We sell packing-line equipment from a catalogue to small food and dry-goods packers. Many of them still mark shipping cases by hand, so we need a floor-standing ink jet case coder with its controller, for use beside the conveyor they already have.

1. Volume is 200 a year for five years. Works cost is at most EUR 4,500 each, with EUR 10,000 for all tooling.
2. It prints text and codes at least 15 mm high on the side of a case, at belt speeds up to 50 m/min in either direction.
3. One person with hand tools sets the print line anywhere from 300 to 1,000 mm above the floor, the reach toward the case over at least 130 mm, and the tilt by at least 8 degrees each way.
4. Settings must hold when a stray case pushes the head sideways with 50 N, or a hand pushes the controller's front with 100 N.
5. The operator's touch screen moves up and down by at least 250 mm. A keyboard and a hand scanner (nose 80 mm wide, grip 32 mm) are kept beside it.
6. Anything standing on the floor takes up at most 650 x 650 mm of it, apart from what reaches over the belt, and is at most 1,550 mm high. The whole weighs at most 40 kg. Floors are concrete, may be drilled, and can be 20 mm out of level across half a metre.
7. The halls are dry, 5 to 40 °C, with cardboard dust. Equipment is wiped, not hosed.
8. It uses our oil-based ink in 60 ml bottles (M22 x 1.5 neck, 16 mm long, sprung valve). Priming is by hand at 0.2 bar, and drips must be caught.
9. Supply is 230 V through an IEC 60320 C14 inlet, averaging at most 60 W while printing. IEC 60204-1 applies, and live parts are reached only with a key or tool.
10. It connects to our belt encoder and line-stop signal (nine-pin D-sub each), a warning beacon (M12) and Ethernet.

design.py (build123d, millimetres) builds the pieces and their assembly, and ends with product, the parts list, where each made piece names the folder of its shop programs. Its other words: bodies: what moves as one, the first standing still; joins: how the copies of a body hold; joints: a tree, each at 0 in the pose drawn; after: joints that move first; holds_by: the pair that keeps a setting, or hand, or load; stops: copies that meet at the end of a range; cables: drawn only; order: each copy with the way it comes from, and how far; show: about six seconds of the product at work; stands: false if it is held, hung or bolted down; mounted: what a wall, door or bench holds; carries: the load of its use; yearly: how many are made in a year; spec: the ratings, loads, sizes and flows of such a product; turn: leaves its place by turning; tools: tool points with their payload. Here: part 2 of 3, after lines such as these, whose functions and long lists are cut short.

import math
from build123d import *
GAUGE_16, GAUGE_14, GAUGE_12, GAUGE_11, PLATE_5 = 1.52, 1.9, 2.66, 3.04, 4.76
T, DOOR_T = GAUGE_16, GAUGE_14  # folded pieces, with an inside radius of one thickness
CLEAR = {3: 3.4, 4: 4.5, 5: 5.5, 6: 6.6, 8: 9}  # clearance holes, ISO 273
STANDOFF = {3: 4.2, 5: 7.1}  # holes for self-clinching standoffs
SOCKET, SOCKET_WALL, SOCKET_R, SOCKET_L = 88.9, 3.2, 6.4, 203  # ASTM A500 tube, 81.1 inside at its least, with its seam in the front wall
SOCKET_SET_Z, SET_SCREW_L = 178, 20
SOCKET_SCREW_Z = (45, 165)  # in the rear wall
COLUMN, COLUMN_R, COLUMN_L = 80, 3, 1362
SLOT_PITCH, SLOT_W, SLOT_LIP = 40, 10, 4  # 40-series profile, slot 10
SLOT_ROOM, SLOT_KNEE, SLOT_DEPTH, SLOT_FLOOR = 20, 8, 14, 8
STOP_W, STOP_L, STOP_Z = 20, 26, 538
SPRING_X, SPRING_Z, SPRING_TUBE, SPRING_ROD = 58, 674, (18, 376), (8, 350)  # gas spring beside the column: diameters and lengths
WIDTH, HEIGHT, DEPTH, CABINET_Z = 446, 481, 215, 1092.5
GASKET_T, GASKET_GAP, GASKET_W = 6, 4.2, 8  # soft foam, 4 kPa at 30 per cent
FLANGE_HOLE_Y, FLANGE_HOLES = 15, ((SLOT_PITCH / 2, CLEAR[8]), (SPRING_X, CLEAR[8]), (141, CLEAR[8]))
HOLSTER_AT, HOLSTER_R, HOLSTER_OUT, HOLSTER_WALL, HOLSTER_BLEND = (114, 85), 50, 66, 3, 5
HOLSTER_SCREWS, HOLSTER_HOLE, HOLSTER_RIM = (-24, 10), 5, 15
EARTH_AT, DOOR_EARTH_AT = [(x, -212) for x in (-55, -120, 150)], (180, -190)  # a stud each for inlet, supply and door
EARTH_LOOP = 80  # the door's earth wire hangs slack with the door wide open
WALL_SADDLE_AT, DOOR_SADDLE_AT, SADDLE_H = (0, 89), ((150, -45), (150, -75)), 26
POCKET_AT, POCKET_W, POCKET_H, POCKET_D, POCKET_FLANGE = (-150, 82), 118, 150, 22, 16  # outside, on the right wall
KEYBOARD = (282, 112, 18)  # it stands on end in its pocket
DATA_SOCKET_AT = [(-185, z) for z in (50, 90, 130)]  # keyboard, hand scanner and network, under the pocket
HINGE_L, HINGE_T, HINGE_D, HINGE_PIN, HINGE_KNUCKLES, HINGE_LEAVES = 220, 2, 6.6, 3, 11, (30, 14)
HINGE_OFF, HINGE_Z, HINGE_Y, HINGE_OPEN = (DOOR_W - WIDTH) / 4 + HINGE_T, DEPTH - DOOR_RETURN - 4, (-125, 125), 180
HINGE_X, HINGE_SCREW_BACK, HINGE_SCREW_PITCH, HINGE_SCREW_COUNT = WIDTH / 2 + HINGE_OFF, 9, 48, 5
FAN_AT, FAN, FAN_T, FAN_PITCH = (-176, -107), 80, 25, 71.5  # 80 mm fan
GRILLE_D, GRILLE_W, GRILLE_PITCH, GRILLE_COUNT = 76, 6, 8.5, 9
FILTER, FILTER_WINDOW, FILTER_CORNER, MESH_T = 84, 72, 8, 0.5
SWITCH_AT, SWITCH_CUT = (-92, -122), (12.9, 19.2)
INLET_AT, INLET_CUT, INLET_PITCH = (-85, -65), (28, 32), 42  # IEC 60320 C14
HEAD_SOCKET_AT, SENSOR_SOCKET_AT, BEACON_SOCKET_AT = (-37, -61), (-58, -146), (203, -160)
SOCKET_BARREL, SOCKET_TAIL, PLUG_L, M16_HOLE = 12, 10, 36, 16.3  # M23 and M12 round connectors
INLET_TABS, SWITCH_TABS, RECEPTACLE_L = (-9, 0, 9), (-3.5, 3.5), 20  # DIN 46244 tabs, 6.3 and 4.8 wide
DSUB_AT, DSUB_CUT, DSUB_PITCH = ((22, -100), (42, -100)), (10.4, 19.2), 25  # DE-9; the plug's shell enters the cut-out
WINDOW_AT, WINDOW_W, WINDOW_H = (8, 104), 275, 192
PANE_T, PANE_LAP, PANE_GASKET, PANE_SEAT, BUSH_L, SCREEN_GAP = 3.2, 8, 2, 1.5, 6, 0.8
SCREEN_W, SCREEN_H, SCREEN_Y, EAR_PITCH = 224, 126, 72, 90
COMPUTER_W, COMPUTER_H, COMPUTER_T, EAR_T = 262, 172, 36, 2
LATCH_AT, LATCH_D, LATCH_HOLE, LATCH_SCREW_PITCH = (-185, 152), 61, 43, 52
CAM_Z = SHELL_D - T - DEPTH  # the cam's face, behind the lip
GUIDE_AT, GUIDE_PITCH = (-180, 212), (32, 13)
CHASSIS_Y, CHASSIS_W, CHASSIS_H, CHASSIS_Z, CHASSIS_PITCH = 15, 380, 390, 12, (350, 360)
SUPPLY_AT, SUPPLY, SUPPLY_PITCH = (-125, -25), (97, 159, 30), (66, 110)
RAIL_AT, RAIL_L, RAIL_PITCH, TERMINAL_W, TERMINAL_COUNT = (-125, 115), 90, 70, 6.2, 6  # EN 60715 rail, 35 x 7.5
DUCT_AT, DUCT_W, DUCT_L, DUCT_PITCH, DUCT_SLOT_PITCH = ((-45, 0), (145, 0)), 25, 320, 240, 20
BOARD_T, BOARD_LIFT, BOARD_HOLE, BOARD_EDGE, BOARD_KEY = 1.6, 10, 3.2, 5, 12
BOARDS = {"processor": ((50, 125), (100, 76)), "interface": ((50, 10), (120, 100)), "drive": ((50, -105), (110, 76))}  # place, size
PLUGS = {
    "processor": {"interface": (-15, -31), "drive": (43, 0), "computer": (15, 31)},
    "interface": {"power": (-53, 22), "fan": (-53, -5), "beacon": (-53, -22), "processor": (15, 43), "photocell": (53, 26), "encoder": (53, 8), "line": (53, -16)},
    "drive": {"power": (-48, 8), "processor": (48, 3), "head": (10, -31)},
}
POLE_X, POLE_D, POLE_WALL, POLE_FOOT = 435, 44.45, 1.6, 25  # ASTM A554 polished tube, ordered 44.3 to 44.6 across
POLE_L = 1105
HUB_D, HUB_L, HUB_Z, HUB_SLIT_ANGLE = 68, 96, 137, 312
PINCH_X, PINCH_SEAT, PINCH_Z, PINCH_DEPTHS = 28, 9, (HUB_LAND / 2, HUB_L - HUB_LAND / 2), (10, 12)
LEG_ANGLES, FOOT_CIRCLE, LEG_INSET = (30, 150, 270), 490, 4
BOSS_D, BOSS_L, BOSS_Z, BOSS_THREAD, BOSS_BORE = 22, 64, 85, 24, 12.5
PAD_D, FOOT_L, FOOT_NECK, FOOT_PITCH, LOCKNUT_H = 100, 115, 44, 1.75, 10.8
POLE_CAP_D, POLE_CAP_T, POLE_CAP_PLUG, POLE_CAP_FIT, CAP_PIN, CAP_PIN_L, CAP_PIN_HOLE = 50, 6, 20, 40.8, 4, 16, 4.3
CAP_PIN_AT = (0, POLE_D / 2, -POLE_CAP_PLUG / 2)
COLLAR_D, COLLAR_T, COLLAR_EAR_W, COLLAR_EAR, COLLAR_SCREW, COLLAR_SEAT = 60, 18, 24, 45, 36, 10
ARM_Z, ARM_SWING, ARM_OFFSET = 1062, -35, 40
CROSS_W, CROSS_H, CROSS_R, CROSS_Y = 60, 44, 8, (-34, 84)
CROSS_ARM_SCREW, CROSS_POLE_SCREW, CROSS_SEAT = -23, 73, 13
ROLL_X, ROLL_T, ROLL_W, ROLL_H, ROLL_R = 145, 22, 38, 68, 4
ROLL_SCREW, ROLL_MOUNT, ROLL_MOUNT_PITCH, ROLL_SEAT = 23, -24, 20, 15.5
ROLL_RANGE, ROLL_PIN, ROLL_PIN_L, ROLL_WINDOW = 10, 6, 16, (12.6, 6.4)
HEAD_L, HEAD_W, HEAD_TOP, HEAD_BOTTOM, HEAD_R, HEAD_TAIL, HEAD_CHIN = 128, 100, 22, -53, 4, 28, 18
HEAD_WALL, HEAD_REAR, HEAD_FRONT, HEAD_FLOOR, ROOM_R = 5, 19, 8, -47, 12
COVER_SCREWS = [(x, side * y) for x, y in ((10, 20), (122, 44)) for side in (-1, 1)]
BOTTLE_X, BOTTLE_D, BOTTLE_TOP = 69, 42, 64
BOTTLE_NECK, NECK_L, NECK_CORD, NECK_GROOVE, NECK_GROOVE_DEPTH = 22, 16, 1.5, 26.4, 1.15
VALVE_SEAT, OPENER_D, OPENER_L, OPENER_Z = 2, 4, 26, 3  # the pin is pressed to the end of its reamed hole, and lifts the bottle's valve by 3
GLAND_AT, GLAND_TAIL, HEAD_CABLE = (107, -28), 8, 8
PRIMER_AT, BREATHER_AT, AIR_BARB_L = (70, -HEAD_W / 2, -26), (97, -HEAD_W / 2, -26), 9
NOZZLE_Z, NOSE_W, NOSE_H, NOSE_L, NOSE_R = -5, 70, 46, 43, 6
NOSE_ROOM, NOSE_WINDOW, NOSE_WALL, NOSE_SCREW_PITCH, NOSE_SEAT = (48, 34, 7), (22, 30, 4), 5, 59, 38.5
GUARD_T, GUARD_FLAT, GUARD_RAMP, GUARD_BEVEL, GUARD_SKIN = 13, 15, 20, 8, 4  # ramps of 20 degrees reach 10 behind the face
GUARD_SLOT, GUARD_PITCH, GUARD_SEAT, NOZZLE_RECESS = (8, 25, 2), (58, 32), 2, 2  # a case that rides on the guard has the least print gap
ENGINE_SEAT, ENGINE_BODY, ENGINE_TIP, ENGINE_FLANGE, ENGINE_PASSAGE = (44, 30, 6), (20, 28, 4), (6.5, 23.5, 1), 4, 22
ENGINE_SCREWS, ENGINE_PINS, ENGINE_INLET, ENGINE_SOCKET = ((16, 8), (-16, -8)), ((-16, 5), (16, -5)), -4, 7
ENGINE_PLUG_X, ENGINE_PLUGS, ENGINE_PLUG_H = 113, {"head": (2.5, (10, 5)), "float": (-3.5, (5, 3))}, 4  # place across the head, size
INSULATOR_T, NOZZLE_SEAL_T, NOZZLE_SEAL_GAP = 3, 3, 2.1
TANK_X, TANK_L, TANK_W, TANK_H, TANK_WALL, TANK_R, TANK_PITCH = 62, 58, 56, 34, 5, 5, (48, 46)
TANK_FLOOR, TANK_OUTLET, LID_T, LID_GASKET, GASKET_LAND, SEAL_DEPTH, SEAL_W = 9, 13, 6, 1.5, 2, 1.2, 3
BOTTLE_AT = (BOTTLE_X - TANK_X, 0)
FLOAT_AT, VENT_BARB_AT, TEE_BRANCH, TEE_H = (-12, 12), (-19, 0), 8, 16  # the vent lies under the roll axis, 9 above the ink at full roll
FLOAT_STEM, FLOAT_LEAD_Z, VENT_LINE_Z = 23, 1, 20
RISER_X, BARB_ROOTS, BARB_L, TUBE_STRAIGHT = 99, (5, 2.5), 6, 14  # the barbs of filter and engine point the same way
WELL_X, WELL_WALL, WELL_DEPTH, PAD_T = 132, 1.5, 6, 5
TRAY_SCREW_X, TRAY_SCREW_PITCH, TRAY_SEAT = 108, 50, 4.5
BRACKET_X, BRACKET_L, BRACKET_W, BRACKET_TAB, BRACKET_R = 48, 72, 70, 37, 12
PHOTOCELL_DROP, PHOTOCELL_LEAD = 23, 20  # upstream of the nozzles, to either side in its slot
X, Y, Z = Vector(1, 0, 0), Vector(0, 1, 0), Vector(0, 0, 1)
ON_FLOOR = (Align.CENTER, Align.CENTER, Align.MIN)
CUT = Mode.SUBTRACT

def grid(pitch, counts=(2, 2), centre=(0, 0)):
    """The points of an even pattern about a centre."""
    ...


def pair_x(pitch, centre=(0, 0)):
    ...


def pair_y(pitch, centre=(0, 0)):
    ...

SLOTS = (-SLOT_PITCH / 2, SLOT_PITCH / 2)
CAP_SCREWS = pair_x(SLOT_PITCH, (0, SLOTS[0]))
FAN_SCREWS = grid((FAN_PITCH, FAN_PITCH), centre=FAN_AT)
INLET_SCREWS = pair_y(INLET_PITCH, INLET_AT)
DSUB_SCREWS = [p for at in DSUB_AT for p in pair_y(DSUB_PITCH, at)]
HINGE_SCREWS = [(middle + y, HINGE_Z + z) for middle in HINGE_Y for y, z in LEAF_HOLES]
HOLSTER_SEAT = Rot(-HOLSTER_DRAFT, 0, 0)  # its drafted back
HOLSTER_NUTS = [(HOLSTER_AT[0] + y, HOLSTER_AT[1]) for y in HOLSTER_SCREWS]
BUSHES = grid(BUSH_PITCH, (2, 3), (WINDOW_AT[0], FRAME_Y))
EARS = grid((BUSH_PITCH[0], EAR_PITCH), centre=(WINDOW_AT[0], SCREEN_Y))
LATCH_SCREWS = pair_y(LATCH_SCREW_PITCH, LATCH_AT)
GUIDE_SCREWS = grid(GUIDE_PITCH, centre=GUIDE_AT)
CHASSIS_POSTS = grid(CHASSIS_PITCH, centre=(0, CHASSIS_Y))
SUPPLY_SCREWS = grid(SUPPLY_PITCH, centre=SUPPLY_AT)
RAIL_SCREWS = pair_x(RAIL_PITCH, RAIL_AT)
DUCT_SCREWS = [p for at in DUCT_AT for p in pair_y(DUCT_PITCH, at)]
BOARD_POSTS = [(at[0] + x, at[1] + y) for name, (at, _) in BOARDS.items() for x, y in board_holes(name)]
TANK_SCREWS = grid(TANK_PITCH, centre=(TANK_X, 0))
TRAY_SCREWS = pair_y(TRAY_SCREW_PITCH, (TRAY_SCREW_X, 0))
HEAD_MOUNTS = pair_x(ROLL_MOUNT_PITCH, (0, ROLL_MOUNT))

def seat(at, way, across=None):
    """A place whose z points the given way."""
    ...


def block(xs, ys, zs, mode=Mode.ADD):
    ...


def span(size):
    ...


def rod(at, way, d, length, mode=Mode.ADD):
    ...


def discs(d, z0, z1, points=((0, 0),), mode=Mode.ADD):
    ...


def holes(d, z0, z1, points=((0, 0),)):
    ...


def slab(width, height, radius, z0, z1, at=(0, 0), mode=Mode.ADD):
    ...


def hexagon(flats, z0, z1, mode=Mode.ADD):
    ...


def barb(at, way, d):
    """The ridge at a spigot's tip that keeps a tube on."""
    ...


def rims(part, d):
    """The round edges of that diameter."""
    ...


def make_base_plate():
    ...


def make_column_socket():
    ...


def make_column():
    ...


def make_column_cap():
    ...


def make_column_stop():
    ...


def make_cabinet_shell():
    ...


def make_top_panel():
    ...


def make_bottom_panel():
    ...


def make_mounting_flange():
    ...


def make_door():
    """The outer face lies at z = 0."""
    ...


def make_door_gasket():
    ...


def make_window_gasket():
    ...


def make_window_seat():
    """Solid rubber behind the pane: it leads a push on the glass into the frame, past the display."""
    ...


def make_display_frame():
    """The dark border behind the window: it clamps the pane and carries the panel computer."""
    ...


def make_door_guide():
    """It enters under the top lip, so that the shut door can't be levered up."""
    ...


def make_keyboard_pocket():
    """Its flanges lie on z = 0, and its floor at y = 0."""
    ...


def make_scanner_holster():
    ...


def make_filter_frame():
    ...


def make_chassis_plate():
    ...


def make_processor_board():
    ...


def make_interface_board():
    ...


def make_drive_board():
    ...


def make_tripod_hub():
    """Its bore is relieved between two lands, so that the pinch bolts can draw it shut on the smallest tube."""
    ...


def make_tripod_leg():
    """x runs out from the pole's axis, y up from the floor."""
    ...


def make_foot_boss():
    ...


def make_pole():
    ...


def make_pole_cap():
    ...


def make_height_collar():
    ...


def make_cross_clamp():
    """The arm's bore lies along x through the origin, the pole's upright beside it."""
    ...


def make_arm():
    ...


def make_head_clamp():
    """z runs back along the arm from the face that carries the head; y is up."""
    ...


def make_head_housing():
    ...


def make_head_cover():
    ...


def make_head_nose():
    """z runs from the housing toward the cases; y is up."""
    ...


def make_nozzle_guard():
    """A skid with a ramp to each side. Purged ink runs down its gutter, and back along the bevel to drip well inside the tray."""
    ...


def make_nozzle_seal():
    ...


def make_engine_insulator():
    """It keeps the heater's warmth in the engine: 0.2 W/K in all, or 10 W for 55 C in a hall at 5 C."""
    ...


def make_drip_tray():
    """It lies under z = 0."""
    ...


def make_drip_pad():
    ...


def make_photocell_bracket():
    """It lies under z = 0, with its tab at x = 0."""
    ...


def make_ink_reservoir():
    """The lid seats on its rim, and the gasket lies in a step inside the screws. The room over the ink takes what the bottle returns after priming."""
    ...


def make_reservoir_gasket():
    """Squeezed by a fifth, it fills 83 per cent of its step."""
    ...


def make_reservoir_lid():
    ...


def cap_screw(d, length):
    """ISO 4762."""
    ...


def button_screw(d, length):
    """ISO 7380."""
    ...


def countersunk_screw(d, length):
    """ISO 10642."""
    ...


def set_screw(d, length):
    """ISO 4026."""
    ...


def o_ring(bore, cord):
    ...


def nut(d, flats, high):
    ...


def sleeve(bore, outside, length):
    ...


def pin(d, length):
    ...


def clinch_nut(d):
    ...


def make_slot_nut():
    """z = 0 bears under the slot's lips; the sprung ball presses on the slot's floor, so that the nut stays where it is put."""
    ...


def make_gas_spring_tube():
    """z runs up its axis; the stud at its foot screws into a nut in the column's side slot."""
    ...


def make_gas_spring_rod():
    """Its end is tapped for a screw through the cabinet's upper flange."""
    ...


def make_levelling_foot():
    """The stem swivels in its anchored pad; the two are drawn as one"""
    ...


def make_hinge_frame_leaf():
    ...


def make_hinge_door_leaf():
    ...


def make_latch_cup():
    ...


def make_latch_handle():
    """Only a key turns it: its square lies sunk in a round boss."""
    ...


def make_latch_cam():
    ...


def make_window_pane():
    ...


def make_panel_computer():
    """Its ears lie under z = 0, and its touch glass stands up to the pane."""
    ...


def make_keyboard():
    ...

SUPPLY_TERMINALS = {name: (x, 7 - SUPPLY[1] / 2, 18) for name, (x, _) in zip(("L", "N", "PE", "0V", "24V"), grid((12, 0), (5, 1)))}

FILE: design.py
def make_power_supply():
    width, length, high = SUPPLY
    with BuildPart() as p:
        Box(*SUPPLY, align=ON_FLOOR)
        block(span(width - 4), (2 - length / 2, 15 - length / 2), (16, high - 2), CUT)  # under the terminal guard
        discs(7, 16, 18, [at[:2] for at in SUPPLY_TERMINALS.values()])
        holes(4, high - 2, high, [at[:2] for at in SUPPLY_TERMINALS.values()])
        with Locations(*[(x, y, high) for x, y in grid((10, 40), (8, 3), (0, 8))]):
            Box(4, 32, 2, mode=CUT)
        holes(4, 0, 6, grid(SUPPLY_PITCH))
    return p.part


def make_din_rail():
    with BuildPart() as p:
        block(span(RAIL_L), span(27), (0, 7.5))
        block(span(RAIL_L), span(35), (6.5, 7.5))
        block(span(RAIL_L), span(25), (1, 7.5), CUT)
        holes(5.2, 0, 1, pair_x(RAIL_PITCH))
    return p.part


def make_terminal_block():
    width = span(TERMINAL_W - 0.2)
    with BuildPart() as p:
        block(width, span(48), (4, 42))
        chamfer(p.edges().filter_by(Axis.X).group_by(Axis.Z)[-1], 8)
        block(width, span(35), (6.5, 7.5), CUT)
        block(width, span(33.8), (4, 6.5), CUT)
        holes(4, 36, 42, pair_y(20))
    return p.part


def make_wire_duct():
    with BuildPart() as p:
        Box(DUCT_W, DUCT_L, DUCT_W, align=ON_FLOOR)
        block(span(DUCT_W - 3), span(DUCT_L), (1.5, DUCT_W), CUT)
        with Locations(*[(x, y, 7) for x, y in grid((0, DUCT_SLOT_PITCH), (1, 15))]):
            Box(DUCT_W, 8, DUCT_W, align=ON_FLOOR, mode=CUT)
        holes(5, 0, 1.5, pair_y(DUCT_PITCH))
    return p.part


def make_wire_saddle():
    """Wires pass along x."""
    with BuildPart() as p:
        slab(19, 24, 2, 0, 2)
        block(span(5), span(22), (2, SADDLE_H + 4))
        block(span(5), span(18), (SADDLE_H - 4, SADDLE_H + 2), CUT)
    return p.part


def make_socket_cap():
    with BuildPart() as p:
        discs(15, 0, 3)
        discs(12, -7, 0)
    return p.part


def make_fan():
    with BuildPart() as p:
        slab(FAN, FAN, 4, 0, FAN_T)
        holes(GRILLE_D, 0, FAN_T)
        discs(32, 2, FAN_T)
        with PolarLocations(0, 2, angular_range=180):
            block(span(FAN), span(3), (FAN_T - 2, FAN_T))
        with PolarLocations(25, 7):
            with Locations(Pos(0, 0, 12) * Rot(40, 0, 0)):
                Box(22, 18, 1.2)
        holes(4, 0, FAN_T, grid((FAN_PITCH, FAN_PITCH)))
    return p.part


def make_filter_mesh():
    with BuildPart() as p:
        slab(FILTER - 2, FILTER - 2, 3, 0, MESH_T)
        with GridLocations(4, 0, 15, 1):  # the weave
            Box(2, FILTER_WINDOW - 8, MESH_T, align=ON_FLOOR, mode=CUT)
        holes(CLEAR[4], 0, MESH_T, grid((FAN_PITCH, FAN_PITCH)))
    return p.part


def make_mains_inlet():
    """The panel's outer face lies at z = 0, the filter can behind it."""
    with BuildPart() as p:
        slab(31, 51, 6, 0, 3)
        slab(INLET_CUT[0] - 0.4, INLET_CUT[1] - 0.4, 2, -36, 0)
        slab(16.5, 24.5, 2, -13, 3, (-3, 0), CUT)
        for x, y in ((-5, -7), (-1, 0), (-5, 7)):
            block((x - 2, x + 2), (y - 1, y + 1), (-13, 0))
        block((8, 13), span(22), (3, 4))  # fuse drawer
        for y in INLET_TABS:
            block(span(6.3), (y - 0.4, y + 0.4), (-44, -36))
        holes(CLEAR[3], 0, 3, pair_y(INLET_PITCH))
    return p.part


def make_rocker_switch():
    with BuildPart() as p:
        block(span(21), span(15), (0, 2))
        block(span(19), span(12.7), (-11, 0))
        for x in SWITCH_TABS:
            block((x - 0.4, x + 0.4), span(4.8), (-17.1, -11))
        with BuildSketch(Plane.XZ):
            Polygon((-8, 2), (8, 2), (8, 5), (-8, 3), align=None)
        extrude(amount=5, both=True)
    return p.part


def receptacle(tab, length):
    """A push-on terminal in a closed sleeve, which covers its tab from the root at z = 0."""
    with BuildPart() as p:
        slab(tab + 3, 5, 1, -RECEPTACLE_L, 0)
        block(span(tab), span(0.76), (-length, 0), CUT)  # its sprung rolls grip the tab of 0.8
        holes(2.6, -RECEPTACLE_L, -length)
    return p.part


def round_socket(thread, flats, coupling):
    """A panel socket: its flange stands on z = 0, with the coupling thread inside its barrel."""
    with BuildPart() as p:
        hexagon(flats, 0, 3)
        discs(thread, -SOCKET_TAIL, 0)
        discs(coupling + 3, 3, SOCKET_BARREL)
        holes(coupling, 3, SOCKET_BARREL)
    return p.part


def round_plug(coupling, outside, cable):
    third = PLUG_L / 3
    with BuildPart() as p:
        discs(coupling, -7, 0)
        discs(outside, 0, third)
        discs(outside - 3, third, 2 * third)
        with Locations((0, 0, 2 * third)):
            Cone(outside / 2 - 2, cable / 2 + 1.5, third, align=ON_FLOOR)
    return p.part


def make_dsub_socket():
    """Its flange lies behind the panel, under z = 0."""
    with BuildPart() as p:
        slab(12.5, 31, 1, -5, 0)
        slab(8.4, 16.9, 2.5, -10, 6)
        holes(1, 2, 6, grid((0, 2.77), (1, 5), (1.42, 0)) + grid((0, 2.77), (1, 4), (-1.42, 0)))
        holes(3, -5, 0, pair_y(DSUB_PITCH))
    return p.part


def make_jack_screw():
    with BuildPart() as p:
        hexagon(5, 0, 4.5)
        discs(3, -6.5, 0)
        holes(2.5, 1, 4.5)
    return p.part


def make_cable_gland():
    """Its halves close round a finished lead, whose plug passes the nut and the cover's hole."""
    with BuildPart() as p:
        discs(16, -GLAND_TAIL, 8)
        chamfer(p.edges().group_by(Axis.Z)[-1], 2)
        hexagon(20, 0, 4)
        holes(HEAD_CABLE + 0.1, -GLAND_TAIL, 8)
    return p.part


NOZZLE_FACE = NOSE_L + GUARD_T - NOZZLE_RECESS
ENGINE_SHOULDER = NOSE_L + GUARD_T - GUARD_SKIN - NOZZLE_SEAL_GAP


def make_print_engine():
    """It fires along z, which runs from the housing's face; its sockets look up, and its barb to the side, behind them."""
    seat_z, inlet = (INSULATOR_T, INSULATOR_T + ENGINE_FLANGE), Vector(0, ENGINE_INLET, RISER_X - HEAD_L)
    tip, plugs = BARB_ROOTS[1] + BARB_L, ENGINE_PLUG_X - HEAD_L
    with BuildPart() as p:
        slab(*ENGINE_SEAT, *seat_z)
        slab(*ENGINE_BODY, seat_z[1], ENGINE_SHOULDER)
        slab(*ENGINE_TIP, ENGINE_SHOULDER, NOZZLE_FACE)
        block(span(12), (1, ENGINE_SOCKET), (plugs - 7, INSULATOR_T))
        for x, (length, width) in ENGINE_PLUGS.values():
            block((x - width / 2, x + width / 2), (ENGINE_SOCKET - ENGINE_PLUG_H, ENGINE_SOCKET), (plugs - length / 2, plugs + length / 2), CUT)
        discs(2 * BARB_ROOTS[1], inlet.Z - 3, INSULATOR_T, [(0, ENGINE_INLET)])
        rod(inlet, X, 3, tip)
        barb(inlet + X * tip, X, 3)
        rod(inlet, X, 2, tip, CUT)
        holes(2, inlet.Z - 1.5, NOZZLE_FACE - 1, [(0, ENGINE_INLET)])
        block(span(1), span(19), (NOZZLE_FACE - 1, NOZZLE_FACE), CUT)  # the row of nozzles
        holes(CLEAR[3], *seat_z, ENGINE_SCREWS)
        holes(3.2, *seat_z, ENGINE_PINS)
    return p.part


def engine_plug(name):
    """A keyed crimp housing, half in its socket, which grips it across its width."""
    length, width = ENGINE_PLUGS[name][1]
    with BuildPart() as p:
        Box(length, width + 0.04, 2 * ENGINE_PLUG_H)
    return p.part


LID_Z = HEAD_FLOOR + TANK_H
LID_TOP = LID_Z + LID_T
OUTLET_Z = HEAD_FLOOR + TANK_OUTLET
TUBE_RISE = NOZZLE_Z + ENGINE_INLET - OUTLET_Z


def make_ink_bottle():
    """Upturned, with its collar on z = 0: its mouth sets the ink level. The valve is drawn as the pin lifts it, without its spring"""
    top, bore, poppet = BOTTLE_TOP - LID_TOP, BOTTLE_NECK - 5, OPENER_Z + OPENER_L - TANK_H - LID_T
    with BuildPart() as p:
        discs(BOTTLE_D, 12, top)
        fillet(rims(p, BOTTLE_D), 5)
        discs(NECK_GROOVE + 4, 0, 12)
        discs(BOTTLE_NECK, -NECK_L, 0)
        holes(BOTTLE_D - 4, 15, top - 3)
        holes(bore, VALVE_SEAT - NECK_L, 15)
        holes(bore - 6, -NECK_L, 0)
        discs(bore - 4, poppet, poppet + 2)
        discs(3, poppet, 10)
        block(span(BOTTLE_NECK), span(3), (8, 10))  # the stem's guide
    return p.part


def make_ink_filter():
    """An elbow: its thread points to -x, its barb to +y."""
    reach, tip = RISER_X - TANK_X - TANK_L / 2, BARB_ROOTS[0] + BARB_L
    with BuildPart() as p:
        block((0, reach + 5), span(2 * BARB_ROOTS[0]), span(8))
        rod((0, 0, 0), -X, 6, TANK_WALL)
        rod((reach, 0, 0), Y, 3, tip)
        barb((reach, tip, 0), Y, 3)
        rod((reach + 1.5, 0, 0), -X, 3, reach + 1.5 + TANK_WALL, CUT)
        rod((reach, 0, 0), Y, 2, tip, CUT)
    return p.part


def make_ink_tube():
    """A loop that rises all the way from filter to engine, and goes onto both from the side, in the open."""
    with BuildPart() as p:
        with BuildLine():
            lower = Line((0, BARB_ROOTS[0], 0), (0, TUBE_STRAIGHT, 0))
            loop = ThreePointArc(lower @ 1, (0, TUBE_STRAIGHT + TUBE_RISE / 2, TUBE_RISE / 2), (0, TUBE_STRAIGHT, TUBE_RISE))
            Line(loop @ 1, (0, BARB_ROOTS[1], TUBE_RISE))
        with BuildSketch(Plane(lower @ 0, z_dir=Y)):
            Circle(2.5)
            Circle(1.5, mode=CUT)
        sweep()
    return p.part


def make_tube_clip():
    """Its two ears point along x."""
    with BuildPart() as p:
        discs(6, 0.4, 3.8)
        for y in (-1.5, 1.5):
            block((0, 5.5), (y - 0.25, y + 0.25), (0.4, 3.8))
        holes(5, 0, 4)
    return p.part


def make_float_switch():
    """It hangs under the lid, from z = 0."""
    with BuildPart() as p:
        discs(8, 0, LID_T + 2)
        hexagon(12, -3, 0)
        discs(6, -FLOAT_STEM, -3)
        discs(16, 3 - FLOAT_STEM, 12 - FLOAT_STEM)
    return p.part


def make_vent_barb():
    """A tee: one barb points up, the other to -y."""
    with BuildPart() as p:
        hexagon(7, 0, 3)
        discs(5, -5, TEE_BRANCH + 3)
        for at, way, length in ((Vector(), Z, TEE_H), (Z * TEE_BRANCH, -Y, TEE_BRANCH)):
            rod(at, way, 2, length)
            barb(at + way * length, way, 2)
        holes(1.2, -5, TEE_H)
        rod(Z * TEE_BRANCH, -Y, 1.2, TEE_BRANCH, CUT)
    return p.part


def air_spigot(thread):
    """A stud for the housing's wall, with a barb for the air line."""
    discs(thread, -4, 0)
    discs(2, -AIR_BARB_L, -4)
    barb((0, 0, -AIR_BARB_L), -Z, 2)


def make_primer():
    """A bulb on a body with two check valves: with the breather shut, 3 strokes give 0.2 bar on a full bottle, and 11 on an empty one."""
    with BuildPart() as p:
        discs(22, 0, 6)
        with Locations((0, 0, 6)):
            Sphere(10, arc_size1=0, align=ON_FLOOR)
        air_spigot(12)
    return p.part


def make_breather():
    """Open for printing; a turn of its cap shuts it for priming and shipping."""
    with BuildPart() as p:
        discs(12, 3, 10)
        chamfer(p.edges().group_by(Axis.Z)[-1], 1)
        hexagon(13, 0, 3)
        air_spigot(8)
    return p.part


def make_photocell():
    """It looks along z."""
    with BuildPart() as p:
        discs(18, -18, 28)
        discs(9, -24, -18)
        holes(14, 27, 28)
    return p.part


# Places
CABINET = Pos(0, -COLUMN / 2 - GAUGE_12, CABINET_Z) * Rot(90, 0, 0)
BOTTOM = CABINET * Pos(0, -HEIGHT / 2, 0) * Rot(-90, 0, 0)
TOP = CABINET * Pos(0, HEIGHT / 2, 0) * Rot(-90, 0, 0) * Rot(0, 180, 0)
DOOR = CABINET * Pos(0, 0, DEPTH)
LATCH = DOOR * Pos(*LATCH_AT)
FRAME = DOOR * Pos(0, 0, -DOOR_T - BUSH_L - GAUGE_14)
COMPUTER = FRAME * Pos(WINDOW_AT[0], SCREEN_Y)
POCKET = CABINET * seat((WIDTH / 2, *POCKET_AT), -X, Z)
DATA_SOCKETS = [CABINET * seat((WIDTH / 2, y, z), X) for y, z in DATA_SOCKET_AT]
HOLSTER = CABINET * seat((-WIDTH / 2, *HOLSTER_AT), -X, Z)
CHASSIS = CABINET * Pos(0, CHASSIS_Y, CHASSIS_Z + GAUGE_14)  # its front face
STAND = Pos(POLE_X, 0, 0)
HUB = STAND * Pos(0, 0, HUB_Z) * Rot(0, 0, HUB_SLIT_ANGLE)
FEET = [STAND * Rot(0, 0, angle) * Pos(FOOT_CIRCLE / 2, 0, 0) for angle in LEG_ANGLES]
ARM = STAND * Pos(0, 0, ARM_Z) * Rot(0, 0, ARM_SWING) * Pos(0, -ARM_OFFSET, 0)
COLLAR = ARM * Pos(0, ARM_OFFSET, -CROSS_H / 2 - COLLAR_T) * Rot(0, 0, 90)
HEAD = ARM * Pos(ROLL_X + ROLL_T, 0, 0)
ROLL = HEAD * seat((0, 0, 0), -X, -Y)
NOSE = HEAD * seat((HEAD_L, 0, NOZZLE_Z), X, Y)
LID = HEAD * Pos(TANK_X, 0, LID_Z)
TUBE = HEAD * Pos(RISER_X, 0, OUTLET_Z)
PLUG_SEATS = {name: HEAD * Pos(ENGINE_PLUG_X, y, NOZZLE_Z + ENGINE_SOCKET) for name, (y, _) in ENGINE_PLUGS.items()}
TRAY = HEAD * Pos(0, 0, HEAD_BOTTOM - T)
PHOTOCELL = HEAD * seat((BRACKET_X, -PHOTOCELL_LEAD, HEAD_BOTTOM - PHOTOCELL_DROP), X, Y)
FLOOR, FLIP = Location(), Rot(180, 0, 0)
INLET = BOTTOM * Pos(*INLET_AT) * FLIP
SWITCH = BOTTOM * Pos(*SWITCH_AT) * FLIP * Rot(0, 0, 90)
SOCKET_Y = (COLUMN - SOCKET) / 2 + SOCKET_WALL  # the screws draw the column against the rear wall
SOCKET_BOLTS = [seat((x, COLUMN / 2, PLATE_5 + z), Y, X) for x in SLOTS for z in SOCKET_SCREW_Z]
FLANGE_BOLTS = [seat((x, -COLUMN / 2, CABINET_Z + side * (HEIGHT / 2 + FLANGE_HOLE_Y)), -Y, X) for side in (-1, 1) for x in SLOTS]
STOP_BOLT = seat((SLOTS[0], -COLUMN / 2, STOP_Z), -Y, X)
SPRING_BOLT = seat((-COLUMN / 2, SLOTS[0], SPRING_Z), -X, Y)
SPRING_TOP = Pos(-SPRING_X, 0, CABINET_Z + HEIGHT / 2 + FLANGE_HOLE_Y)


def on(frame, points, z, piece, turn=Location()):
    """A copy at each point of a pattern."""
    return [frame * Pos(x, y, z) * turn * piece for x, y in points]


if __name__ == "__main__":
    slot_nut, m8x16, m4x6, m4x8, m4x12 = make_slot_nut(), button_screw(8, 16), button_screw(4, 6), button_screw(4, 8), button_screw(4, 12)
    m3x8, m3x6_flat, clinch_3, clinch_4 = button_screw(3, 8), countersunk_screw(3, 6), clinch_nut(3), clinch_nut(4)
    m6x25, m5_nut, m16_nut, ring_terminal = cap_screw(6, 25), nut(5, 8, 4.7), nut(16, 19, 3), sleeve(5.3, 12, 1)
    flange, frame_leaf, door_leaf = make_mounting_flange(), make_hinge_frame_leaf(), make_hinge_door_leaf()
    leg, boss, foot, m12_nut, m18_nut = make_tripod_leg(), make_foot_boss(), make_levelling_foot(), nut(12, 18, LOCKNUT_H), nut(18, 24, 4)
    m12_socket, m12_plug, socket_cap = round_socket(16, 19, 12), round_plug(12, 15, 4), make_socket_cap()
    lock_washer, saddle = sleeve(5.3, 10, 0.6), make_wire_saddle()
    assembly = Compound(children=[
        Pos(0, SOCKET_Y, 0) * make_base_plate(),  # Base plate-1
        Pos(0, SOCKET_Y, PLATE_5) * make_column_socket(),  # Column socket-1
        Pos(0, 0, PLATE_5) * make_column(),  # Column-1
        Pos(0, 0, PLATE_5 + COLUMN_L) * make_column_cap(),  # Column cap-1
        STOP_BOLT * make_column_stop(),  # Column stop-1
        *[at * Pos(0, 0, -SLOT_LIP) * slot_nut for at in (*SOCKET_BOLTS, STOP_BOLT, SPRING_BOLT, *FLANGE_BOLTS)],  # Slot nut
        *[at * Pos(0, 0, SOCKET_WALL) * m8x16 for at in SOCKET_BOLTS],  # Column screw
        STOP_BOLT * Pos(0, 0, GAUGE_11) * m8x16,  # Column screw
        *on(FLOOR, CAP_SCREWS, PLATE_5 + COLUMN_L + GAUGE_11, m8x16),  # Column screw
        *[seat((x, SLOT_DEPTH - COLUMN / 2 - SET_SCREW_L, PLATE_5 + SOCKET_SET_Z), -Y) * set_screw(8, SET_SCREW_L) for x in SLOTS],  # Socket set screw
        *[at * Pos(0, 0, GAUGE_12) * m8x16 for at in FLANGE_BOLTS],  # Flange screw
        Pos(-SPRING_X, SLOTS[0], SPRING_Z) * make_gas_spring_tube(),  # Gas spring tube-1
        SPRING_TOP * Pos(0, SLOTS[0], 0) * make_gas_spring_rod(),  # Gas spring rod-1
        SPRING_TOP * seat((0, -COLUMN / 2 - GAUGE_12, 0), -Y, X) * m8x16,  # Spring screw-1

        CABINET * make_cabinet_shell(),  # Cabinet shell-1
        TOP * make_top_panel(),  # Top panel-1
        BOTTOM * make_bottom_panel(),  # Bottom panel-1
        *[CABINET * Rot(0, 0, angle) * Pos(0, HEIGHT / 2, -GAUGE_12) * flange for angle in (180, 0)],  # Mounting flange
        POCKET * make_keyboard_pocket(),  # Keyboard pocket-1
        POCKET * Pos(0, T + KEYBOARD[0] / 2, -0.5) * FLIP * Rot(0, 0, 90) * make_keyboard(),  # Keyboard-1
        HOLSTER * HOLSTER_SEAT.inverse() * make_scanner_holster(),  # Scanner holster-1
        *on(HOLSTER, [(0, y) for y in HOLSTER_SCREWS], HOLSTER_WALL, sleeve(4.3, 9, 0.8)),  # Holster washer
        *on(HOLSTER, [(0, y) for y in HOLSTER_SCREWS], HOLSTER_WALL + 0.8, m4x8),  # Holster screw
        *[CABINET * seat((T - WIDTH / 2, y, z), X) * clinch_4 for y, z in HOLSTER_NUTS],  # Holster clinch nut
        *[CABINET * seat((WIDTH / 2 - T, y, z), -X) * clinch_3 for y, z in HINGE_SCREWS],  # Hinge clinch nut
        *[CABINET * Pos(HINGE_X, y, HINGE_Z) * frame_leaf for y in HINGE_Y],  # Hinge frame leaf
        *[CABINET * seat((WIDTH / 2 + HINGE_T, y, z), X) * m3x6_flat for y, z in HINGE_SCREWS],  # Hinge screw
        *on(CABINET, CHASSIS_POSTS, 0, sleeve(5, STANDOFF[5], CHASSIS_Z)),  # Chassis standoff
        *on(CABINET, EARTH_AT, 0, pin(5, 12)),  # Earth stud
        *on(CABINET, EARTH_AT, T, ring_terminal),  # Earth ring terminal
        *on(CABINET, EARTH_AT, T + 1, lock_washer),  # Earth lock washer
        *on(CABINET, EARTH_AT, T + 1.6, m5_nut),  # Earth nut
        CABINET * seat((WIDTH / 2 - T, *WALL_SADDLE_AT), -X, Y) * saddle,  # Wire saddle-1
        BOTTOM * Pos(*FAN_AT, T) * make_fan(),  # Fan-1
        BOTTOM * Pos(*FAN_AT, -MESH_T) * make_filter_mesh(),  # Filter mesh-1
        BOTTOM * Pos(*FAN_AT, -MESH_T - T) * make_filter_frame(),  # Filter frame-1
        *on(BOTTOM, FAN_SCREWS, -MESH_T - T, m4x12, FLIP),  # Fan screw
        INLET * make_mains_inlet(),  # Mains inlet-1
        *on(INLET, [(0, y) for y in INLET_TABS], -36, receptacle(6.3, 8)),  # Inlet receptacle
        *on(BOTTOM, INLET_SCREWS, T, clinch_3),  # Inlet clinch nut
        *on(BOTTOM, INLET_SCREWS, -3, m3x8, FLIP),  # Inlet screw
        SWITCH * make_rocker_switch(),  # Mains switch-1
        *on(SWITCH, [(x, 0) for x in SWITCH_TABS], -11, receptacle(4.8, 6.1), Rot(0, 0, 90)),  # Switch receptacle
        BOTTOM * Pos(*HEAD_SOCKET_AT) * FLIP * round_socket(20, 27, 23),  # Head socket-1
        BOTTOM * Pos(*HEAD_SOCKET_AT, T) * nut(20, 24, 3),  # Head socket nut-1
        BOTTOM * Pos(*HEAD_SOCKET_AT, -SOCKET_BARREL) * FLIP * round_plug(23, 26, HEAD_CABLE),  # Head plug-1
        *[at * FLIP * m12_socket for at in (BOTTOM * Pos(*SENSOR_SOCKET_AT), TOP * Pos(*BEACON_SOCKET_AT))],  # M12 socket
        *[at * m16_nut for at in (BOTTOM * Pos(*SENSOR_SOCKET_AT, T), TOP * Pos(*BEACON_SOCKET_AT, T))],  # M12 socket nut
        *[at * m12_socket for at in DATA_SOCKETS[:2]],  # USB socket
        DATA_SOCKETS[2] * m12_socket,  # Network socket-1
        *[at * Pos(0, 0, -T) * FLIP * m16_nut for at in DATA_SOCKETS],  # M12 socket nut
        *[at * Pos(0, 0, SOCKET_BARREL) * socket_cap for at in (TOP * Pos(*BEACON_SOCKET_AT) * FLIP, *DATA_SOCKETS[1:])],  # Socket cap
        BOTTOM * Pos(*SENSOR_SOCKET_AT, -SOCKET_BARREL) * FLIP * m12_plug,  # Sensor plug-1
        DATA_SOCKETS[0] * Pos(0, 0, SOCKET_BARREL) * m12_plug,  # Keyboard plug-1
        *on(BOTTOM, DSUB_AT, T, make_dsub_socket(), FLIP),  # D-sub socket
        *on(BOTTOM, DSUB_SCREWS, 0, make_jack_screw(), FLIP),  # Jack screw

        CHASSIS * Pos(0, 0, -GAUGE_14) * make_chassis_plate(),  # Chassis plate-1
        *on(CHASSIS, grid(CHASSIS_PITCH), 0, button_screw(5, 10)),  # Chassis screw
        CHASSIS * Pos(*SUPPLY_AT) * make_power_supply(),  # Power supply-1
        *on(CHASSIS, SUPPLY_SCREWS, -GAUGE_14, m4x6, FLIP),  # Supply screw
        *on(CHASSIS, RAIL_SCREWS + DUCT_SCREWS, -GAUGE_14, clinch_4, FLIP),  # Chassis clinch nut
        CHASSIS * Pos(*RAIL_AT) * make_din_rail(),  # DIN rail-1
        *on(CHASSIS, RAIL_SCREWS, 1, m4x6),  # Rail screw
        *on(CHASSIS, grid((TERMINAL_W, 0), (TERMINAL_COUNT, 1), RAIL_AT), 0, make_terminal_block()),  # Terminal block
        *on(CHASSIS, DUCT_AT, 0, make_wire_duct()),  # Wire duct
        *on(CHASSIS, DUCT_SCREWS, 1.5, m4x6),  # Duct screw
        *on(CHASSIS, BOARD_POSTS, -GAUGE_14, sleeve(3, STANDOFF[3], BOARD_LIFT)),  # Board standoff
        CHASSIS * Pos(*BOARDS["processor"][0], BOARD_LIFT - GAUGE_14) * make_processor_board(),  # Processor board-1
        CHASSIS * Pos(*BOARDS["interface"][0], BOARD_LIFT - GAUGE_14) * make_interface_board(),  # Interface board-1
        CHASSIS * Pos(*BOARDS["drive"][0], BOARD_LIFT - GAUGE_14) * make_drive_board(),  # Drive board-1
        *on(CHASSIS, BOARD_POSTS, BOARD_LIFT - GAUGE_14 + BOARD_T, m3x8),  # Board screw

        DOOR * make_door(),  # Door-1
        *[CABINET * Pos(HINGE_X, y, HINGE_Z) * door_leaf for y in HINGE_Y],  # Hinge door leaf
        DOOR * Pos(0, 0, -DOOR_T - (GASKET_GAP + GASKET_T) / 2) * make_door_gasket(),  # Door gasket-1
        DOOR * Pos(*WINDOW_AT, -DOOR_T - (BUSH_L - PANE_T - PANE_SEAT + PANE_GASKET) / 2) * make_window_gasket(),  # Window gasket-1
        FRAME * Pos(*WINDOW_AT, GAUGE_14 + PANE_SEAT) * make_window_pane(),  # Window pane-1
        FRAME * Pos(*WINDOW_AT, GAUGE_14) * make_window_seat(),  # Window seat-1
        *on(DOOR, BUSHES, -DOOR_T - BUSH_L, sleeve(4, 8, BUSH_L)),  # Weld bush
        FRAME * make_display_frame(),  # Display frame-1
        *on(FRAME, BUSHES, 0, m4x6, FLIP),  # Frame screw
        *on(FRAME, EARS, GAUGE_14, clinch_4),  # Frame clinch nut
        COMPUTER * make_panel_computer(),  # Panel computer-1
        *on(FRAME, EARS, -EAR_T, m4x6, FLIP),  # Computer screw
        DOOR * Pos(*GUIDE_AT, -DOOR_T) * FLIP * make_door_guide(),  # Door guide-1
        *on(DOOR, GUIDE_SCREWS, 0, m4x12),  # Guide screw
        DOOR * Pos(*DOOR_EARTH_AT, -DOOR_T) * FLIP * pin(5, 12),  # Door earth stud-1
        DOOR * Pos(*DOOR_EARTH_AT, -DOOR_T) * FLIP * ring_terminal,  # Earth ring terminal-4
        DOOR * Pos(*DOOR_EARTH_AT, -DOOR_T - 1) * FLIP * lock_washer,  # Earth lock washer-4
        DOOR * Pos(*DOOR_EARTH_AT, -DOOR_T - 1.6) * FLIP * m5_nut,  # Earth nut-4
        *on(DOOR, DOOR_SADDLE_AT, -DOOR_T, saddle, FLIP),  # Wire saddle
        LATCH * make_latch_cup(),  # Latch cup-1
        *on(DOOR, LATCH_SCREWS, -DOOR_T, clinch_3, FLIP),  # Door clinch nut
        *on(DOOR, LATCH_SCREWS, 2.5, m3x6_flat),  # Cup screw
        LATCH * make_latch_handle(),  # Latch handle-1
        LATCH * Pos(0, 0, CAM_Z - GAUGE_12) * make_latch_cam(),  # Latch cam-1
        LATCH * Pos(0, 0, CAM_Z - GAUGE_12) * FLIP * sleeve(4.3, 12, 1),  # Cam washer-1
        LATCH * Pos(0, 0, CAM_Z - GAUGE_12 - 1) * FLIP * m4x8,  # Cam screw, thread lock-1

        HUB * make_tripod_hub(),  # Tripod hub-1
        *[HUB * seat((PINCH_X, PINCH_SEAT, z), Y) * cap_screw(6, 16) for z in PINCH_Z],  # Pinch bolt
        *[STAND * Rot(0, 0, angle) * Rot(90, 0, 0) * Pos(0, 0, -PLATE_5 / 2) * leg for angle in LEG_ANGLES],  # Tripod leg
        *[at * Pos(0, 0, BOSS_Z) * boss for at in FEET],  # Foot boss
        *[at * foot for at in FEET],  # Levelling foot
        *[at * Pos(0, 0, BOSS_Z) * FLIP * m12_nut for at in FEET],  # Foot locknut
        STAND * Pos(0, 0, POLE_FOOT) * make_pole(),  # Pole-1
        STAND * Pos(0, 0, POLE_FOOT + POLE_L) * make_pole_cap(),  # Pole cap-1
        STAND * seat(Z * (POLE_FOOT + POLE_L) + CAP_PIN_AT, -Y) * Pos(0, 0, 0.2) * pin(CAP_PIN, CAP_PIN_L),  # Cap pin-1
        COLLAR * make_height_collar(),  # Height collar-1
        COLLAR * seat((COLLAR_SCREW, COLLAR_SEAT, COLLAR_T / 2), Y) * cap_screw(6, 20),  # Collar screw-1
        ARM * make_cross_clamp(),  # Cross clamp-1
        *[ARM * seat(Y * y + way * CROSS_SEAT, way) * cap_screw(8, 30) for y, way in ((CROSS_POLE_SCREW, X), (CROSS_ARM_SCREW, Z))],  # Clamp screw
        ARM * Pos(0, 0, CROSS_H / 2) * cap_screw(6, 12),  # Key screw-1
        ARM * make_arm(),  # Arm-1
        ROLL * seat((ROLL_W / 2, 0, ROLL_T / 2), -X) * pin(ROLL_PIN, ROLL_PIN_L),  # Roll stop pin-1

        ROLL * make_head_clamp(),  # Head clamp-1
        ROLL * seat((ROLL_W / 2, ROLL_SCREW, ROLL_T / 2), X) * cap_screw(6, 35),  # Roll screw-1
        *on(ROLL, HEAD_MOUNTS, ROLL_SEAT, m6x25),  # Head screw
        HEAD * make_head_housing(),  # Head housing-1
        HEAD * Pos(0, 0, HEAD_TOP) * make_head_cover(),  # Head cover-1
        *on(HEAD, COVER_SCREWS, HEAD_TOP + GAUGE_11, m3x8),  # Cover screw
        HEAD * Pos(*GLAND_AT, HEAD_TOP + GAUGE_11) * make_cable_gland(),  # Cable gland-1
        HEAD * Pos(*GLAND_AT, HEAD_TOP) * FLIP * m16_nut,  # Gland nut-1
        NOSE * make_engine_insulator(),  # Engine insulator-1
        NOSE * make_print_engine(),  # Print engine-1
        *on(NOSE, ENGINE_PINS, INSULATOR_T + ENGINE_FLANGE - 12, pin(3, 12)),  # Engine dowel
        *on(NOSE, ENGINE_SCREWS, INSULATOR_T + ENGINE_FLANGE, cap_screw(3, 12)),  # Engine screw
        PLUG_SEATS["head"] * engine_plug("head"),  # Engine plug-1
        PLUG_SEATS["float"] * engine_plug("float"),  # Float plug-1
        NOSE * make_head_nose(),  # Head nose-1
        *on(NOSE, pair_x(NOSE_SCREW_PITCH), NOSE_SEAT, cap_screw(4, 45)),  # Nose screw
        NOSE * Pos(0, 0, ENGINE_SHOULDER) * make_nozzle_seal(),  # Nozzle seal-1
        NOSE * Pos(0, 0, NOSE_L) * make_nozzle_guard(),  # Nozzle guard-1
        *on(NOSE, grid(GUARD_PITCH), NOSE_L + GUARD_SEAT, m3x8),  # Guard screw
        HEAD * Pos(TANK_X, 0, HEAD_FLOOR) * make_ink_reservoir(),  # Ink reservoir-1
        LID * Pos(*BOTTLE_AT, OPENER_Z - TANK_H) * pin(OPENER_D, OPENER_L),  # Opener pin-1
        LID * Pos(0, 0, -SEAL_DEPTH) * make_reservoir_gasket(),  # Reservoir gasket-1
        LID * make_reservoir_lid(),  # Reservoir lid-1
        *on(HEAD, TANK_SCREWS, LID_TOP, cap_screw(4, 45)),  # Reservoir screw
        LID * Pos(*BOTTLE_AT, LID_T - NECK_GROOVE_DEPTH / 2) * o_ring(BOTTLE_NECK, NECK_CORD),  # Neck O-ring-1
        LID * Pos(*BOTTLE_AT, LID_T) * make_ink_bottle(),  # Ink bottle-1
        LID * Pos(*FLOAT_AT) * make_float_switch(),  # Float switch-1
        LID * Pos(*VENT_BARB_AT, LID_T) * make_vent_barb(),  # Vent barb-1
        HEAD * Pos(TANK_X + TANK_L / 2, 0, OUTLET_Z) * make_ink_filter(),  # Ink filter-1
        TUBE * make_ink_tube(),  # Ink tube-1
        *[TUBE * seat((0, y, z), Y, Z) * make_tube_clip() for y, z in zip(BARB_ROOTS, (0, TUBE_RISE))],  # Tube clip
        HEAD * seat(PRIMER_AT, -Y) * make_primer(),  # Primer-1
        HEAD * seat(BREATHER_AT, -Y) * make_breather(),  # Breather-1
        HEAD * Pos(BRACKET_X, 0, HEAD_BOTTOM) * make_photocell_bracket(),  # Photocell bracket-1
        TRAY * make_drip_tray(),  # Drip tray-1
        TRAY * Pos(0, 0, -WELL_DEPTH) * make_drip_pad(),  # Drip pad-1
        *on(TRAY, TRAY_SCREWS, -TRAY_SEAT, m4x12, FLIP),  # Tray screw
        PHOTOCELL * make_photocell(),  # Photocell-1
        *[PHOTOCELL * Pos(0, 0, z) * m18_nut for z in (-4, T)],  # Photocell nut
    ])


# Cables
def spot(frame, x=0, y=0, z=0):
    return (frame * Pos(x, y, z)).position


def heading(frame, way):
    return spot(frame, *way) - spot(frame)


def inside(frame, x=0, y=0, z=0):
    """A point of another frame, seen from the chassis."""
    return spot(CHASSIS.inverse() * frame, x, y, z)


def plug(board, name):
    return Vector(*BOARDS[board][0], BOARD_LIFT - GAUGE_14 + BOARD_T) + Vector(*PLUGS[board][name])


def cable(d, colour, *runs, bend=4):
    """A cable along straight runs (body, frame, corners), with bends of so many diameters' radius."""
    corners = [(body, spot(frame, *at)) for body, frame, points in runs for at in points]
    legs = [b - a for (_, a), (_, b) in zip(corners, corners[1:])]
    through = [[*corners[0], legs[0].normalized()]]
    for (body, at), a, b in zip(corners[1:], legs, legs[1:]):
        room = min(leg.length * (0.9 if leg is legs[0] or leg is legs[-1] else 0.48) for leg in (a, b))
        back = min(max(bend * d * math.tan(math.radians(a.get_angle(b)) / 2), d), room)
        through += [[body, at - a.normalized() * back, a.normalized()], [body, at + b.normalized() * back, b.normalized()]]
    return {"d": d, "finish": f"{colour} plastic", "through": through + [[*corners[-1], legs[-1].normalized()]]}


def wire(d, colour, *corners):
    return cable(d, colour, ("cabinet", CHASSIS, corners))


def level(at, z):
    return Vector(at.X, at.Y, z)


def arched(d, colour, a, b, z):
    return wire(d, colour, a, level(a, z), level(b, z), b)


def into_duct(at, duct, lane):
    """From a terminal through the nearest slot of a duct, to a lane (across, height) inside it."""
    x, y = DUCT_AT[duct][0], round(at.Y / DUCT_SLOT_PITCH) * DUCT_SLOT_PITCH
    if at.Z > lane[1]:  # tall terminals are wired over the duct's open top
        return [at, level(at, 50), Vector(x + lane[0], at.Y, 50), Vector(x + lane[0], at.Y, lane[1])]
    return [at, level(at, lane[1]), Vector(x + math.copysign(DUCT_W - 3, at.X - x), y, lane[1]), Vector(x + lane[0], y, lane[1])]


def ducted(d, colour, a, b, duct, lane):
    return wire(d, colour, *into_duct(a, duct, lane), *into_duct(b, duct, lane)[::-1])


def to_bottom(d, colour, a, b, duct, lane, rise=35):
    """Down a duct, and on to a part in the bottom panel."""
    way = into_duct(a, duct, lane)
    return wire(d, colour, *way, Vector(way[-1].X, b.Y + rise, lane[1]), b + Y * rise, b)


SUPPLY_END = {name: Vector(*SUPPLY_AT) + Vector(at) for name, at in SUPPLY_TERMINALS.items()}
RAIL_END = [[Vector(x, y + dy, 36) for _, dy in pair_y(20)] for x, y in grid((TERMINAL_W, 0), (TERMINAL_COUNT, 1), RAIL_AT)]
INLET_N, INLET_PE, INLET_L = (inside(INLET, 0, y, -44) for y in INLET_TABS)
SWITCH_IN, SWITCH_OUT = (inside(SWITCH, x, 0, -17.1) for x in SWITCH_TABS)
EARTH, SUPPLY_BOND, DOOR_BOND = (inside(CABINET, *at, T + 1.5) for at in EARTH_AT)
DOOR_EARTH = inside(DOOR, *DOOR_EARTH_AT, -DOOR_T - 1.5)
SADDLE_EYE = inside(CABINET, WIDTH / 2 - T - SADDLE_H, *WALL_SADDLE_AT)
PORTS = [inside(COMPUTER, x, -COMPUTER_H / 2 - 5, -18) for x, _ in grid((40, 0), (6, 1))]
KEYBOARD_END, KEYBOARD_PLUG_END = inside(POCKET, -40, T + KEYBOARD[0], -8), inside(DATA_SOCKETS[0], z=SOCKET_BARREL + PLUG_L)
FAN_END = inside(BOTTOM, FAN_AT[0] + FAN / 2 - 1, FAN_AT[1], T + FAN_T)
PRIMER_END, BREATHER_END, AIR_Y = Y * AIR_BARB_L + PRIMER_AT, Y * AIR_BARB_L + BREATHER_AT, -TANK_W / 2 - 3
TEE, FLOAT_END = (Vector(TANK_X + x, y, LID_TOP) for x, y in (VENT_BARB_AT, FLOAT_AT))
GLAND_END = Vector(*GLAND_AT, HEAD_TOP + GAUGE_11 - GLAND_TAIL)
PLUG_END = {name: Vector(ENGINE_PLUG_X, y, NOZZLE_Z + ENGINE_SOCKET + ENGINE_PLUG_H) for name, (y, _) in ENGINE_PLUGS.items()}
BEACON_END = inside(TOP, *BEACON_SOCKET_AT, SOCKET_TAIL)
HEAD_PLUG_END, SENSOR_PLUG_END = (spot(BOTTOM, *at, -SOCKET_BARREL - PLUG_L) for at in (HEAD_SOCKET_AT, SENSOR_SOCKET_AT))


def across_hinge(d, colour, start, port, drop):
    """To the panel computer, with a hanging loop between the two saddles."""
    eye = SADDLE_EYE + Z * (26 - drop)
    loop = [start, level(start, eye.Z), eye + Y * 60, eye - Y * 140]
    return cable(d, colour, ("cabinet", CHASSIS, loop), ("door", CHASSIS, [(185, port.Y - drop, port.Z), port - Y * drop, port]), bend=6)


def data_lead(k):
    """From a socket in the right wall to the panel computer, with a hanging loop at the hinge."""
    start, port, x, drop = inside(DATA_SOCKETS[k], z=-SOCKET_TAIL), PORTS[2 - k], 178 + 5 * k, 50 + 6 * k
    loop = [start, (x, start.Y, start.Z), (x, -110 - 6 * k, start.Z), (x, -110 - 6 * k, 140), (x, -165, 150)]
    return cable(3.5, "grey", ("cabinet", CHASSIS, loop), ("door", CHASSIS, [(x, -165, port.Z), (x, port.Y - drop, port.Z), port - Y * drop, port]))


def in_head(d, colour, *corners):
    return cable(d, colour, ("head", HEAD, corners))


# Signal looms inside the cabinet are single cores, drawn as one thin cable each and without their crimp housings
# Mains, 100 to 240 V, 2 A: fused inlet - switch in the live core - power supply, with every tab and terminal covered. Earth: inlet - cabinet stud - supply and door stud.
# 24 V, 6.5 A, from the power supply to the rail terminals (three bridged for 24 V, three for 0 V), and from there by two cores each to the
#   panel computer (0.8 A), the interface board (0.5 A with fan, sensors, relay and beacon) and the drive board (1.3 A with the heater).
# 5 V, 0.5 A, from the interface board: the processor board (3.3 V of its own), by their board cable.
# 48 V, 0.1 A, and 5 V from the drive board: the engine's piezo channels and logic, by the head cable, with heater, dot data, thermistor and float switch.
# USB, 5 V, 0.5 A each, from the panel computer to the sockets for keyboard and hand scanner; Ethernet to the network socket.
CABLES = [
    wire(2.4, "brown", INLET_L, INLET_L + Y * 23, (SWITCH_IN.X, INLET_L.Y + 23, SWITCH_IN.Z), SWITCH_IN),
    wire(2.4, "brown", SWITCH_OUT, SWITCH_OUT + Y * 70, level(SUPPLY_END["L"], 55), SUPPLY_END["L"]),
    wire(2.4, "blue", INLET_N, INLET_N + Y * 40, level(SUPPLY_END["N"], INLET_N.Z), SUPPLY_END["N"]),
    wire(2.4, "green", INLET_PE, INLET_PE + Y * 24, (EARTH.X, INLET_PE.Y + 24, INLET_PE.Z), (EARTH.X, EARTH.Y + 20, EARTH.Z), EARTH + Y * 6),
    wire(2.4, "green", SUPPLY_BOND + Y * 6, SUPPLY_BOND + Y * 20, level(SUPPLY_BOND + Y * 20, 44), level(SUPPLY_END["PE"], 44), SUPPLY_END["PE"]),
    cable(2.4, "green", ("cabinet", CHASSIS, [DOOR_BOND + X * 6, (195, EARTH.Y, EARTH.Z), (195, EARTH.Y, 110)]), ("door", CHASSIS, [(195, DOOR_EARTH.Y + EARTH_LOOP, 175), DOOR_EARTH + Y * EARTH_LOOP, DOOR_EARTH + Y * 6]), bend=8),
    ducted(2, "red", SUPPLY_END["24V"], RAIL_END[5][0], 0, (-7, 7)),
    ducted(2, "black", SUPPLY_END["0V"], RAIL_END[2][0], 0, (-4, 7)),
    *[ducted(2, colour, RAIL_END[first + k][0], plug(board, "power") + Y * dy, 0, (dy + 3, 17 + 4 * k)) for k, board in enumerate(("drive", "interface")) for colour, first, dy in (("red", 3, 2), ("black", 0, -2))],
    *[across_hinge(2, colour, RAIL_END[k][1], PORTS[5] + X * dx, 22 - dx) for colour, k, dx in (("red", 5, 2), ("black", 2, -2))],
    across_hinge(3, "grey", plug("processor", "computer"), PORTS[4], 32),
    *[data_lead(k) for k in range(len(DATA_SOCKETS))],
    # The keyboard's coiled lead stretches to the front of the screen; its coils are left out
    wire(4, "black", KEYBOARD_END, KEYBOARD_END + Y * 30, KEYBOARD_END + (30, 30, -30), (KEYBOARD_END.X + 30, KEYBOARD_PLUG_END.Y + 60, KEYBOARD_END.Z - 30),
         KEYBOARD_PLUG_END + (20, 35, 0), KEYBOARD_PLUG_END + X * 20, KEYBOARD_PLUG_END),
    arched(3, "grey", plug("processor", "interface"), plug("interface", "processor"), 35),
    ducted(3, "grey", plug("processor", "drive"), plug("drive", "processor"), 1, (-7, 21)),
    *[wire(1.4, colour, *into_duct(plug("interface", "fan") + Y * dy, 0, (8, 17 + dy)), (DUCT_AT[0][0] + 8, -170, 17 + dy), (FAN_END.X, -170, FAN_END.Z + dy), FAN_END + Z * dy) for colour, dy in (("red", 1.25), ("black", -1.25))],
    wire(3, "grey", *into_duct(plug("interface", "beacon"), 0, (-3, 21)), (DUCT_AT[0][0] - 3, 185, 21), (BEACON_END.X, 185, BEACON_END.Z), BEACON_END),
    to_bottom(3, "grey", plug("interface", "photocell"), inside(BOTTOM, *SENSOR_SOCKET_AT, SOCKET_TAIL), 1, (7, 21), 25),
    to_bottom(3, "grey", plug("interface", "encoder"), inside(BOTTOM, *DSUB_AT[0], T + 10), 1, (3, 21), 32),
    to_bottom(3, "grey", plug("interface", "line"), inside(BOTTOM, *DSUB_AT[1], T + 10), 1, (-1, 21), 39),
    wire(5, "grey", plug("drive", "head"), level(plug("drive", "head"), inside(BOTTOM, *HEAD_SOCKET_AT).Z), inside(BOTTOM, *HEAD_SOCKET_AT, 45), inside(BOTTOM, *HEAD_SOCKET_AT, SOCKET_TAIL)),
    cable(HEAD_CABLE, "black", ("cabinet", FLOOR, [HEAD_PLUG_END, HEAD_PLUG_END - Z * 230]), ("cabinet", STAND, [(-90, -20, 570)]),
          ("cross clamp", ARM, [(-115, -34, 34), (30, -34, 30)]),
          ("head", HEAD, [(10, -36, 31), (55, -36, 76), level(GLAND_END, 82), GLAND_END]), bend=16),
    cable(4, "black", ("cabinet", FLOOR, [SENSOR_PLUG_END, SENSOR_PLUG_END - Z * 300]), ("cabinet", STAND, [(-120, -70, 510)]),
          ("head", PHOTOCELL, [(0, -165, -130), (0, -50, -140), (0, 0, -70), (0, 0, -24)]), bend=25),
    # Inside the head the sheath ends at the gland, and the 16 cores lie in a loop that lets the cover lift by 100
    in_head(3.5, "grey", GLAND_END, level(GLAND_END, 0), (96, -4, 0), (96, 36, 0), (115, 36, 19), level(PLUG_END["head"], 19), PLUG_END["head"]),
    *[in_head(1, "black", *[Vector(at) + X * dx for at in (FLOAT_END + Z * 2, level(FLOAT_END, FLOAT_LEAD_Z), (62, 20, FLOAT_LEAD_Z), (91, 17, FLOAT_LEAD_Z), (91, 17, 12), level(PLUG_END["float"], 12), PLUG_END["float"])]) for dx in (-0.7, 0.7)],
    # Air lines of FKM tube, 2 x 3, from the primer and the breather to the reservoir's tee
    in_head(3, "black", PRIMER_END, (PRIMER_END.X, AIR_Y, PRIMER_END.Z), (PRIMER_END.X, AIR_Y, LID_TOP + TEE_BRANCH), TEE + (0, AIR_Y, TEE_BRANCH), TEE + (0, -TEE_BRANCH, TEE_BRANCH)),
    in_head(3, "black", BREATHER_END, (BREATHER_END.X, AIR_Y, BREATHER_END.Z), (BREATHER_END.X, AIR_Y, 0), (TEE.X, AIR_Y, VENT_LINE_Z), level(TEE, VENT_LINE_Z), TEE + Z * TEE_H),
]


# Pieces
def made(material, finish, **more):
    return {"material": material, "finish": finish, **more}


def bought(name, finish=None, grams=None, threads=None, **more):
    return {key: value for key, value in {"bought": name, "finish": finish, "grams": grams, "threads": threads, **more}.items() if value}


def a2(name):
    """A stainless fastener."""
    return bought(name, "stainless steel")


def hard_clinch(name):
    """A self-clinching fastener of the hardened stainless kind, for stainless sheet to 92 HRB."""
    return bought(name, "stainless steel", material="stainless steel 17-4PH")


def thread(male, d, pitch, z0, z1, points=((0, 0),)):
    return [{"male": male, "d": d, "pitch": pitch, "from": [x, y, z0], "to": [x, y, z1]} for x, y in points]


STAINLESS, STEEL, ALUMINIUM, SHEET_ALUMINIUM, ACETAL = "stainless steel 304", "mild steel S235", "aluminium 6061-T6", "aluminium 5052-H32", "acetal (POM)"
HUB_STEEL, PHENOLIC = "structural steel S355", "phenolic laminate"
BRUSHED, BRIGHT, BLACK, DARK = "stainless steel", "aluminium", "black paint", "black plastic"
HINGE = "stainless steel piano hinge 220 x 2 mm, pin 3 mm, one leaf to weld on"
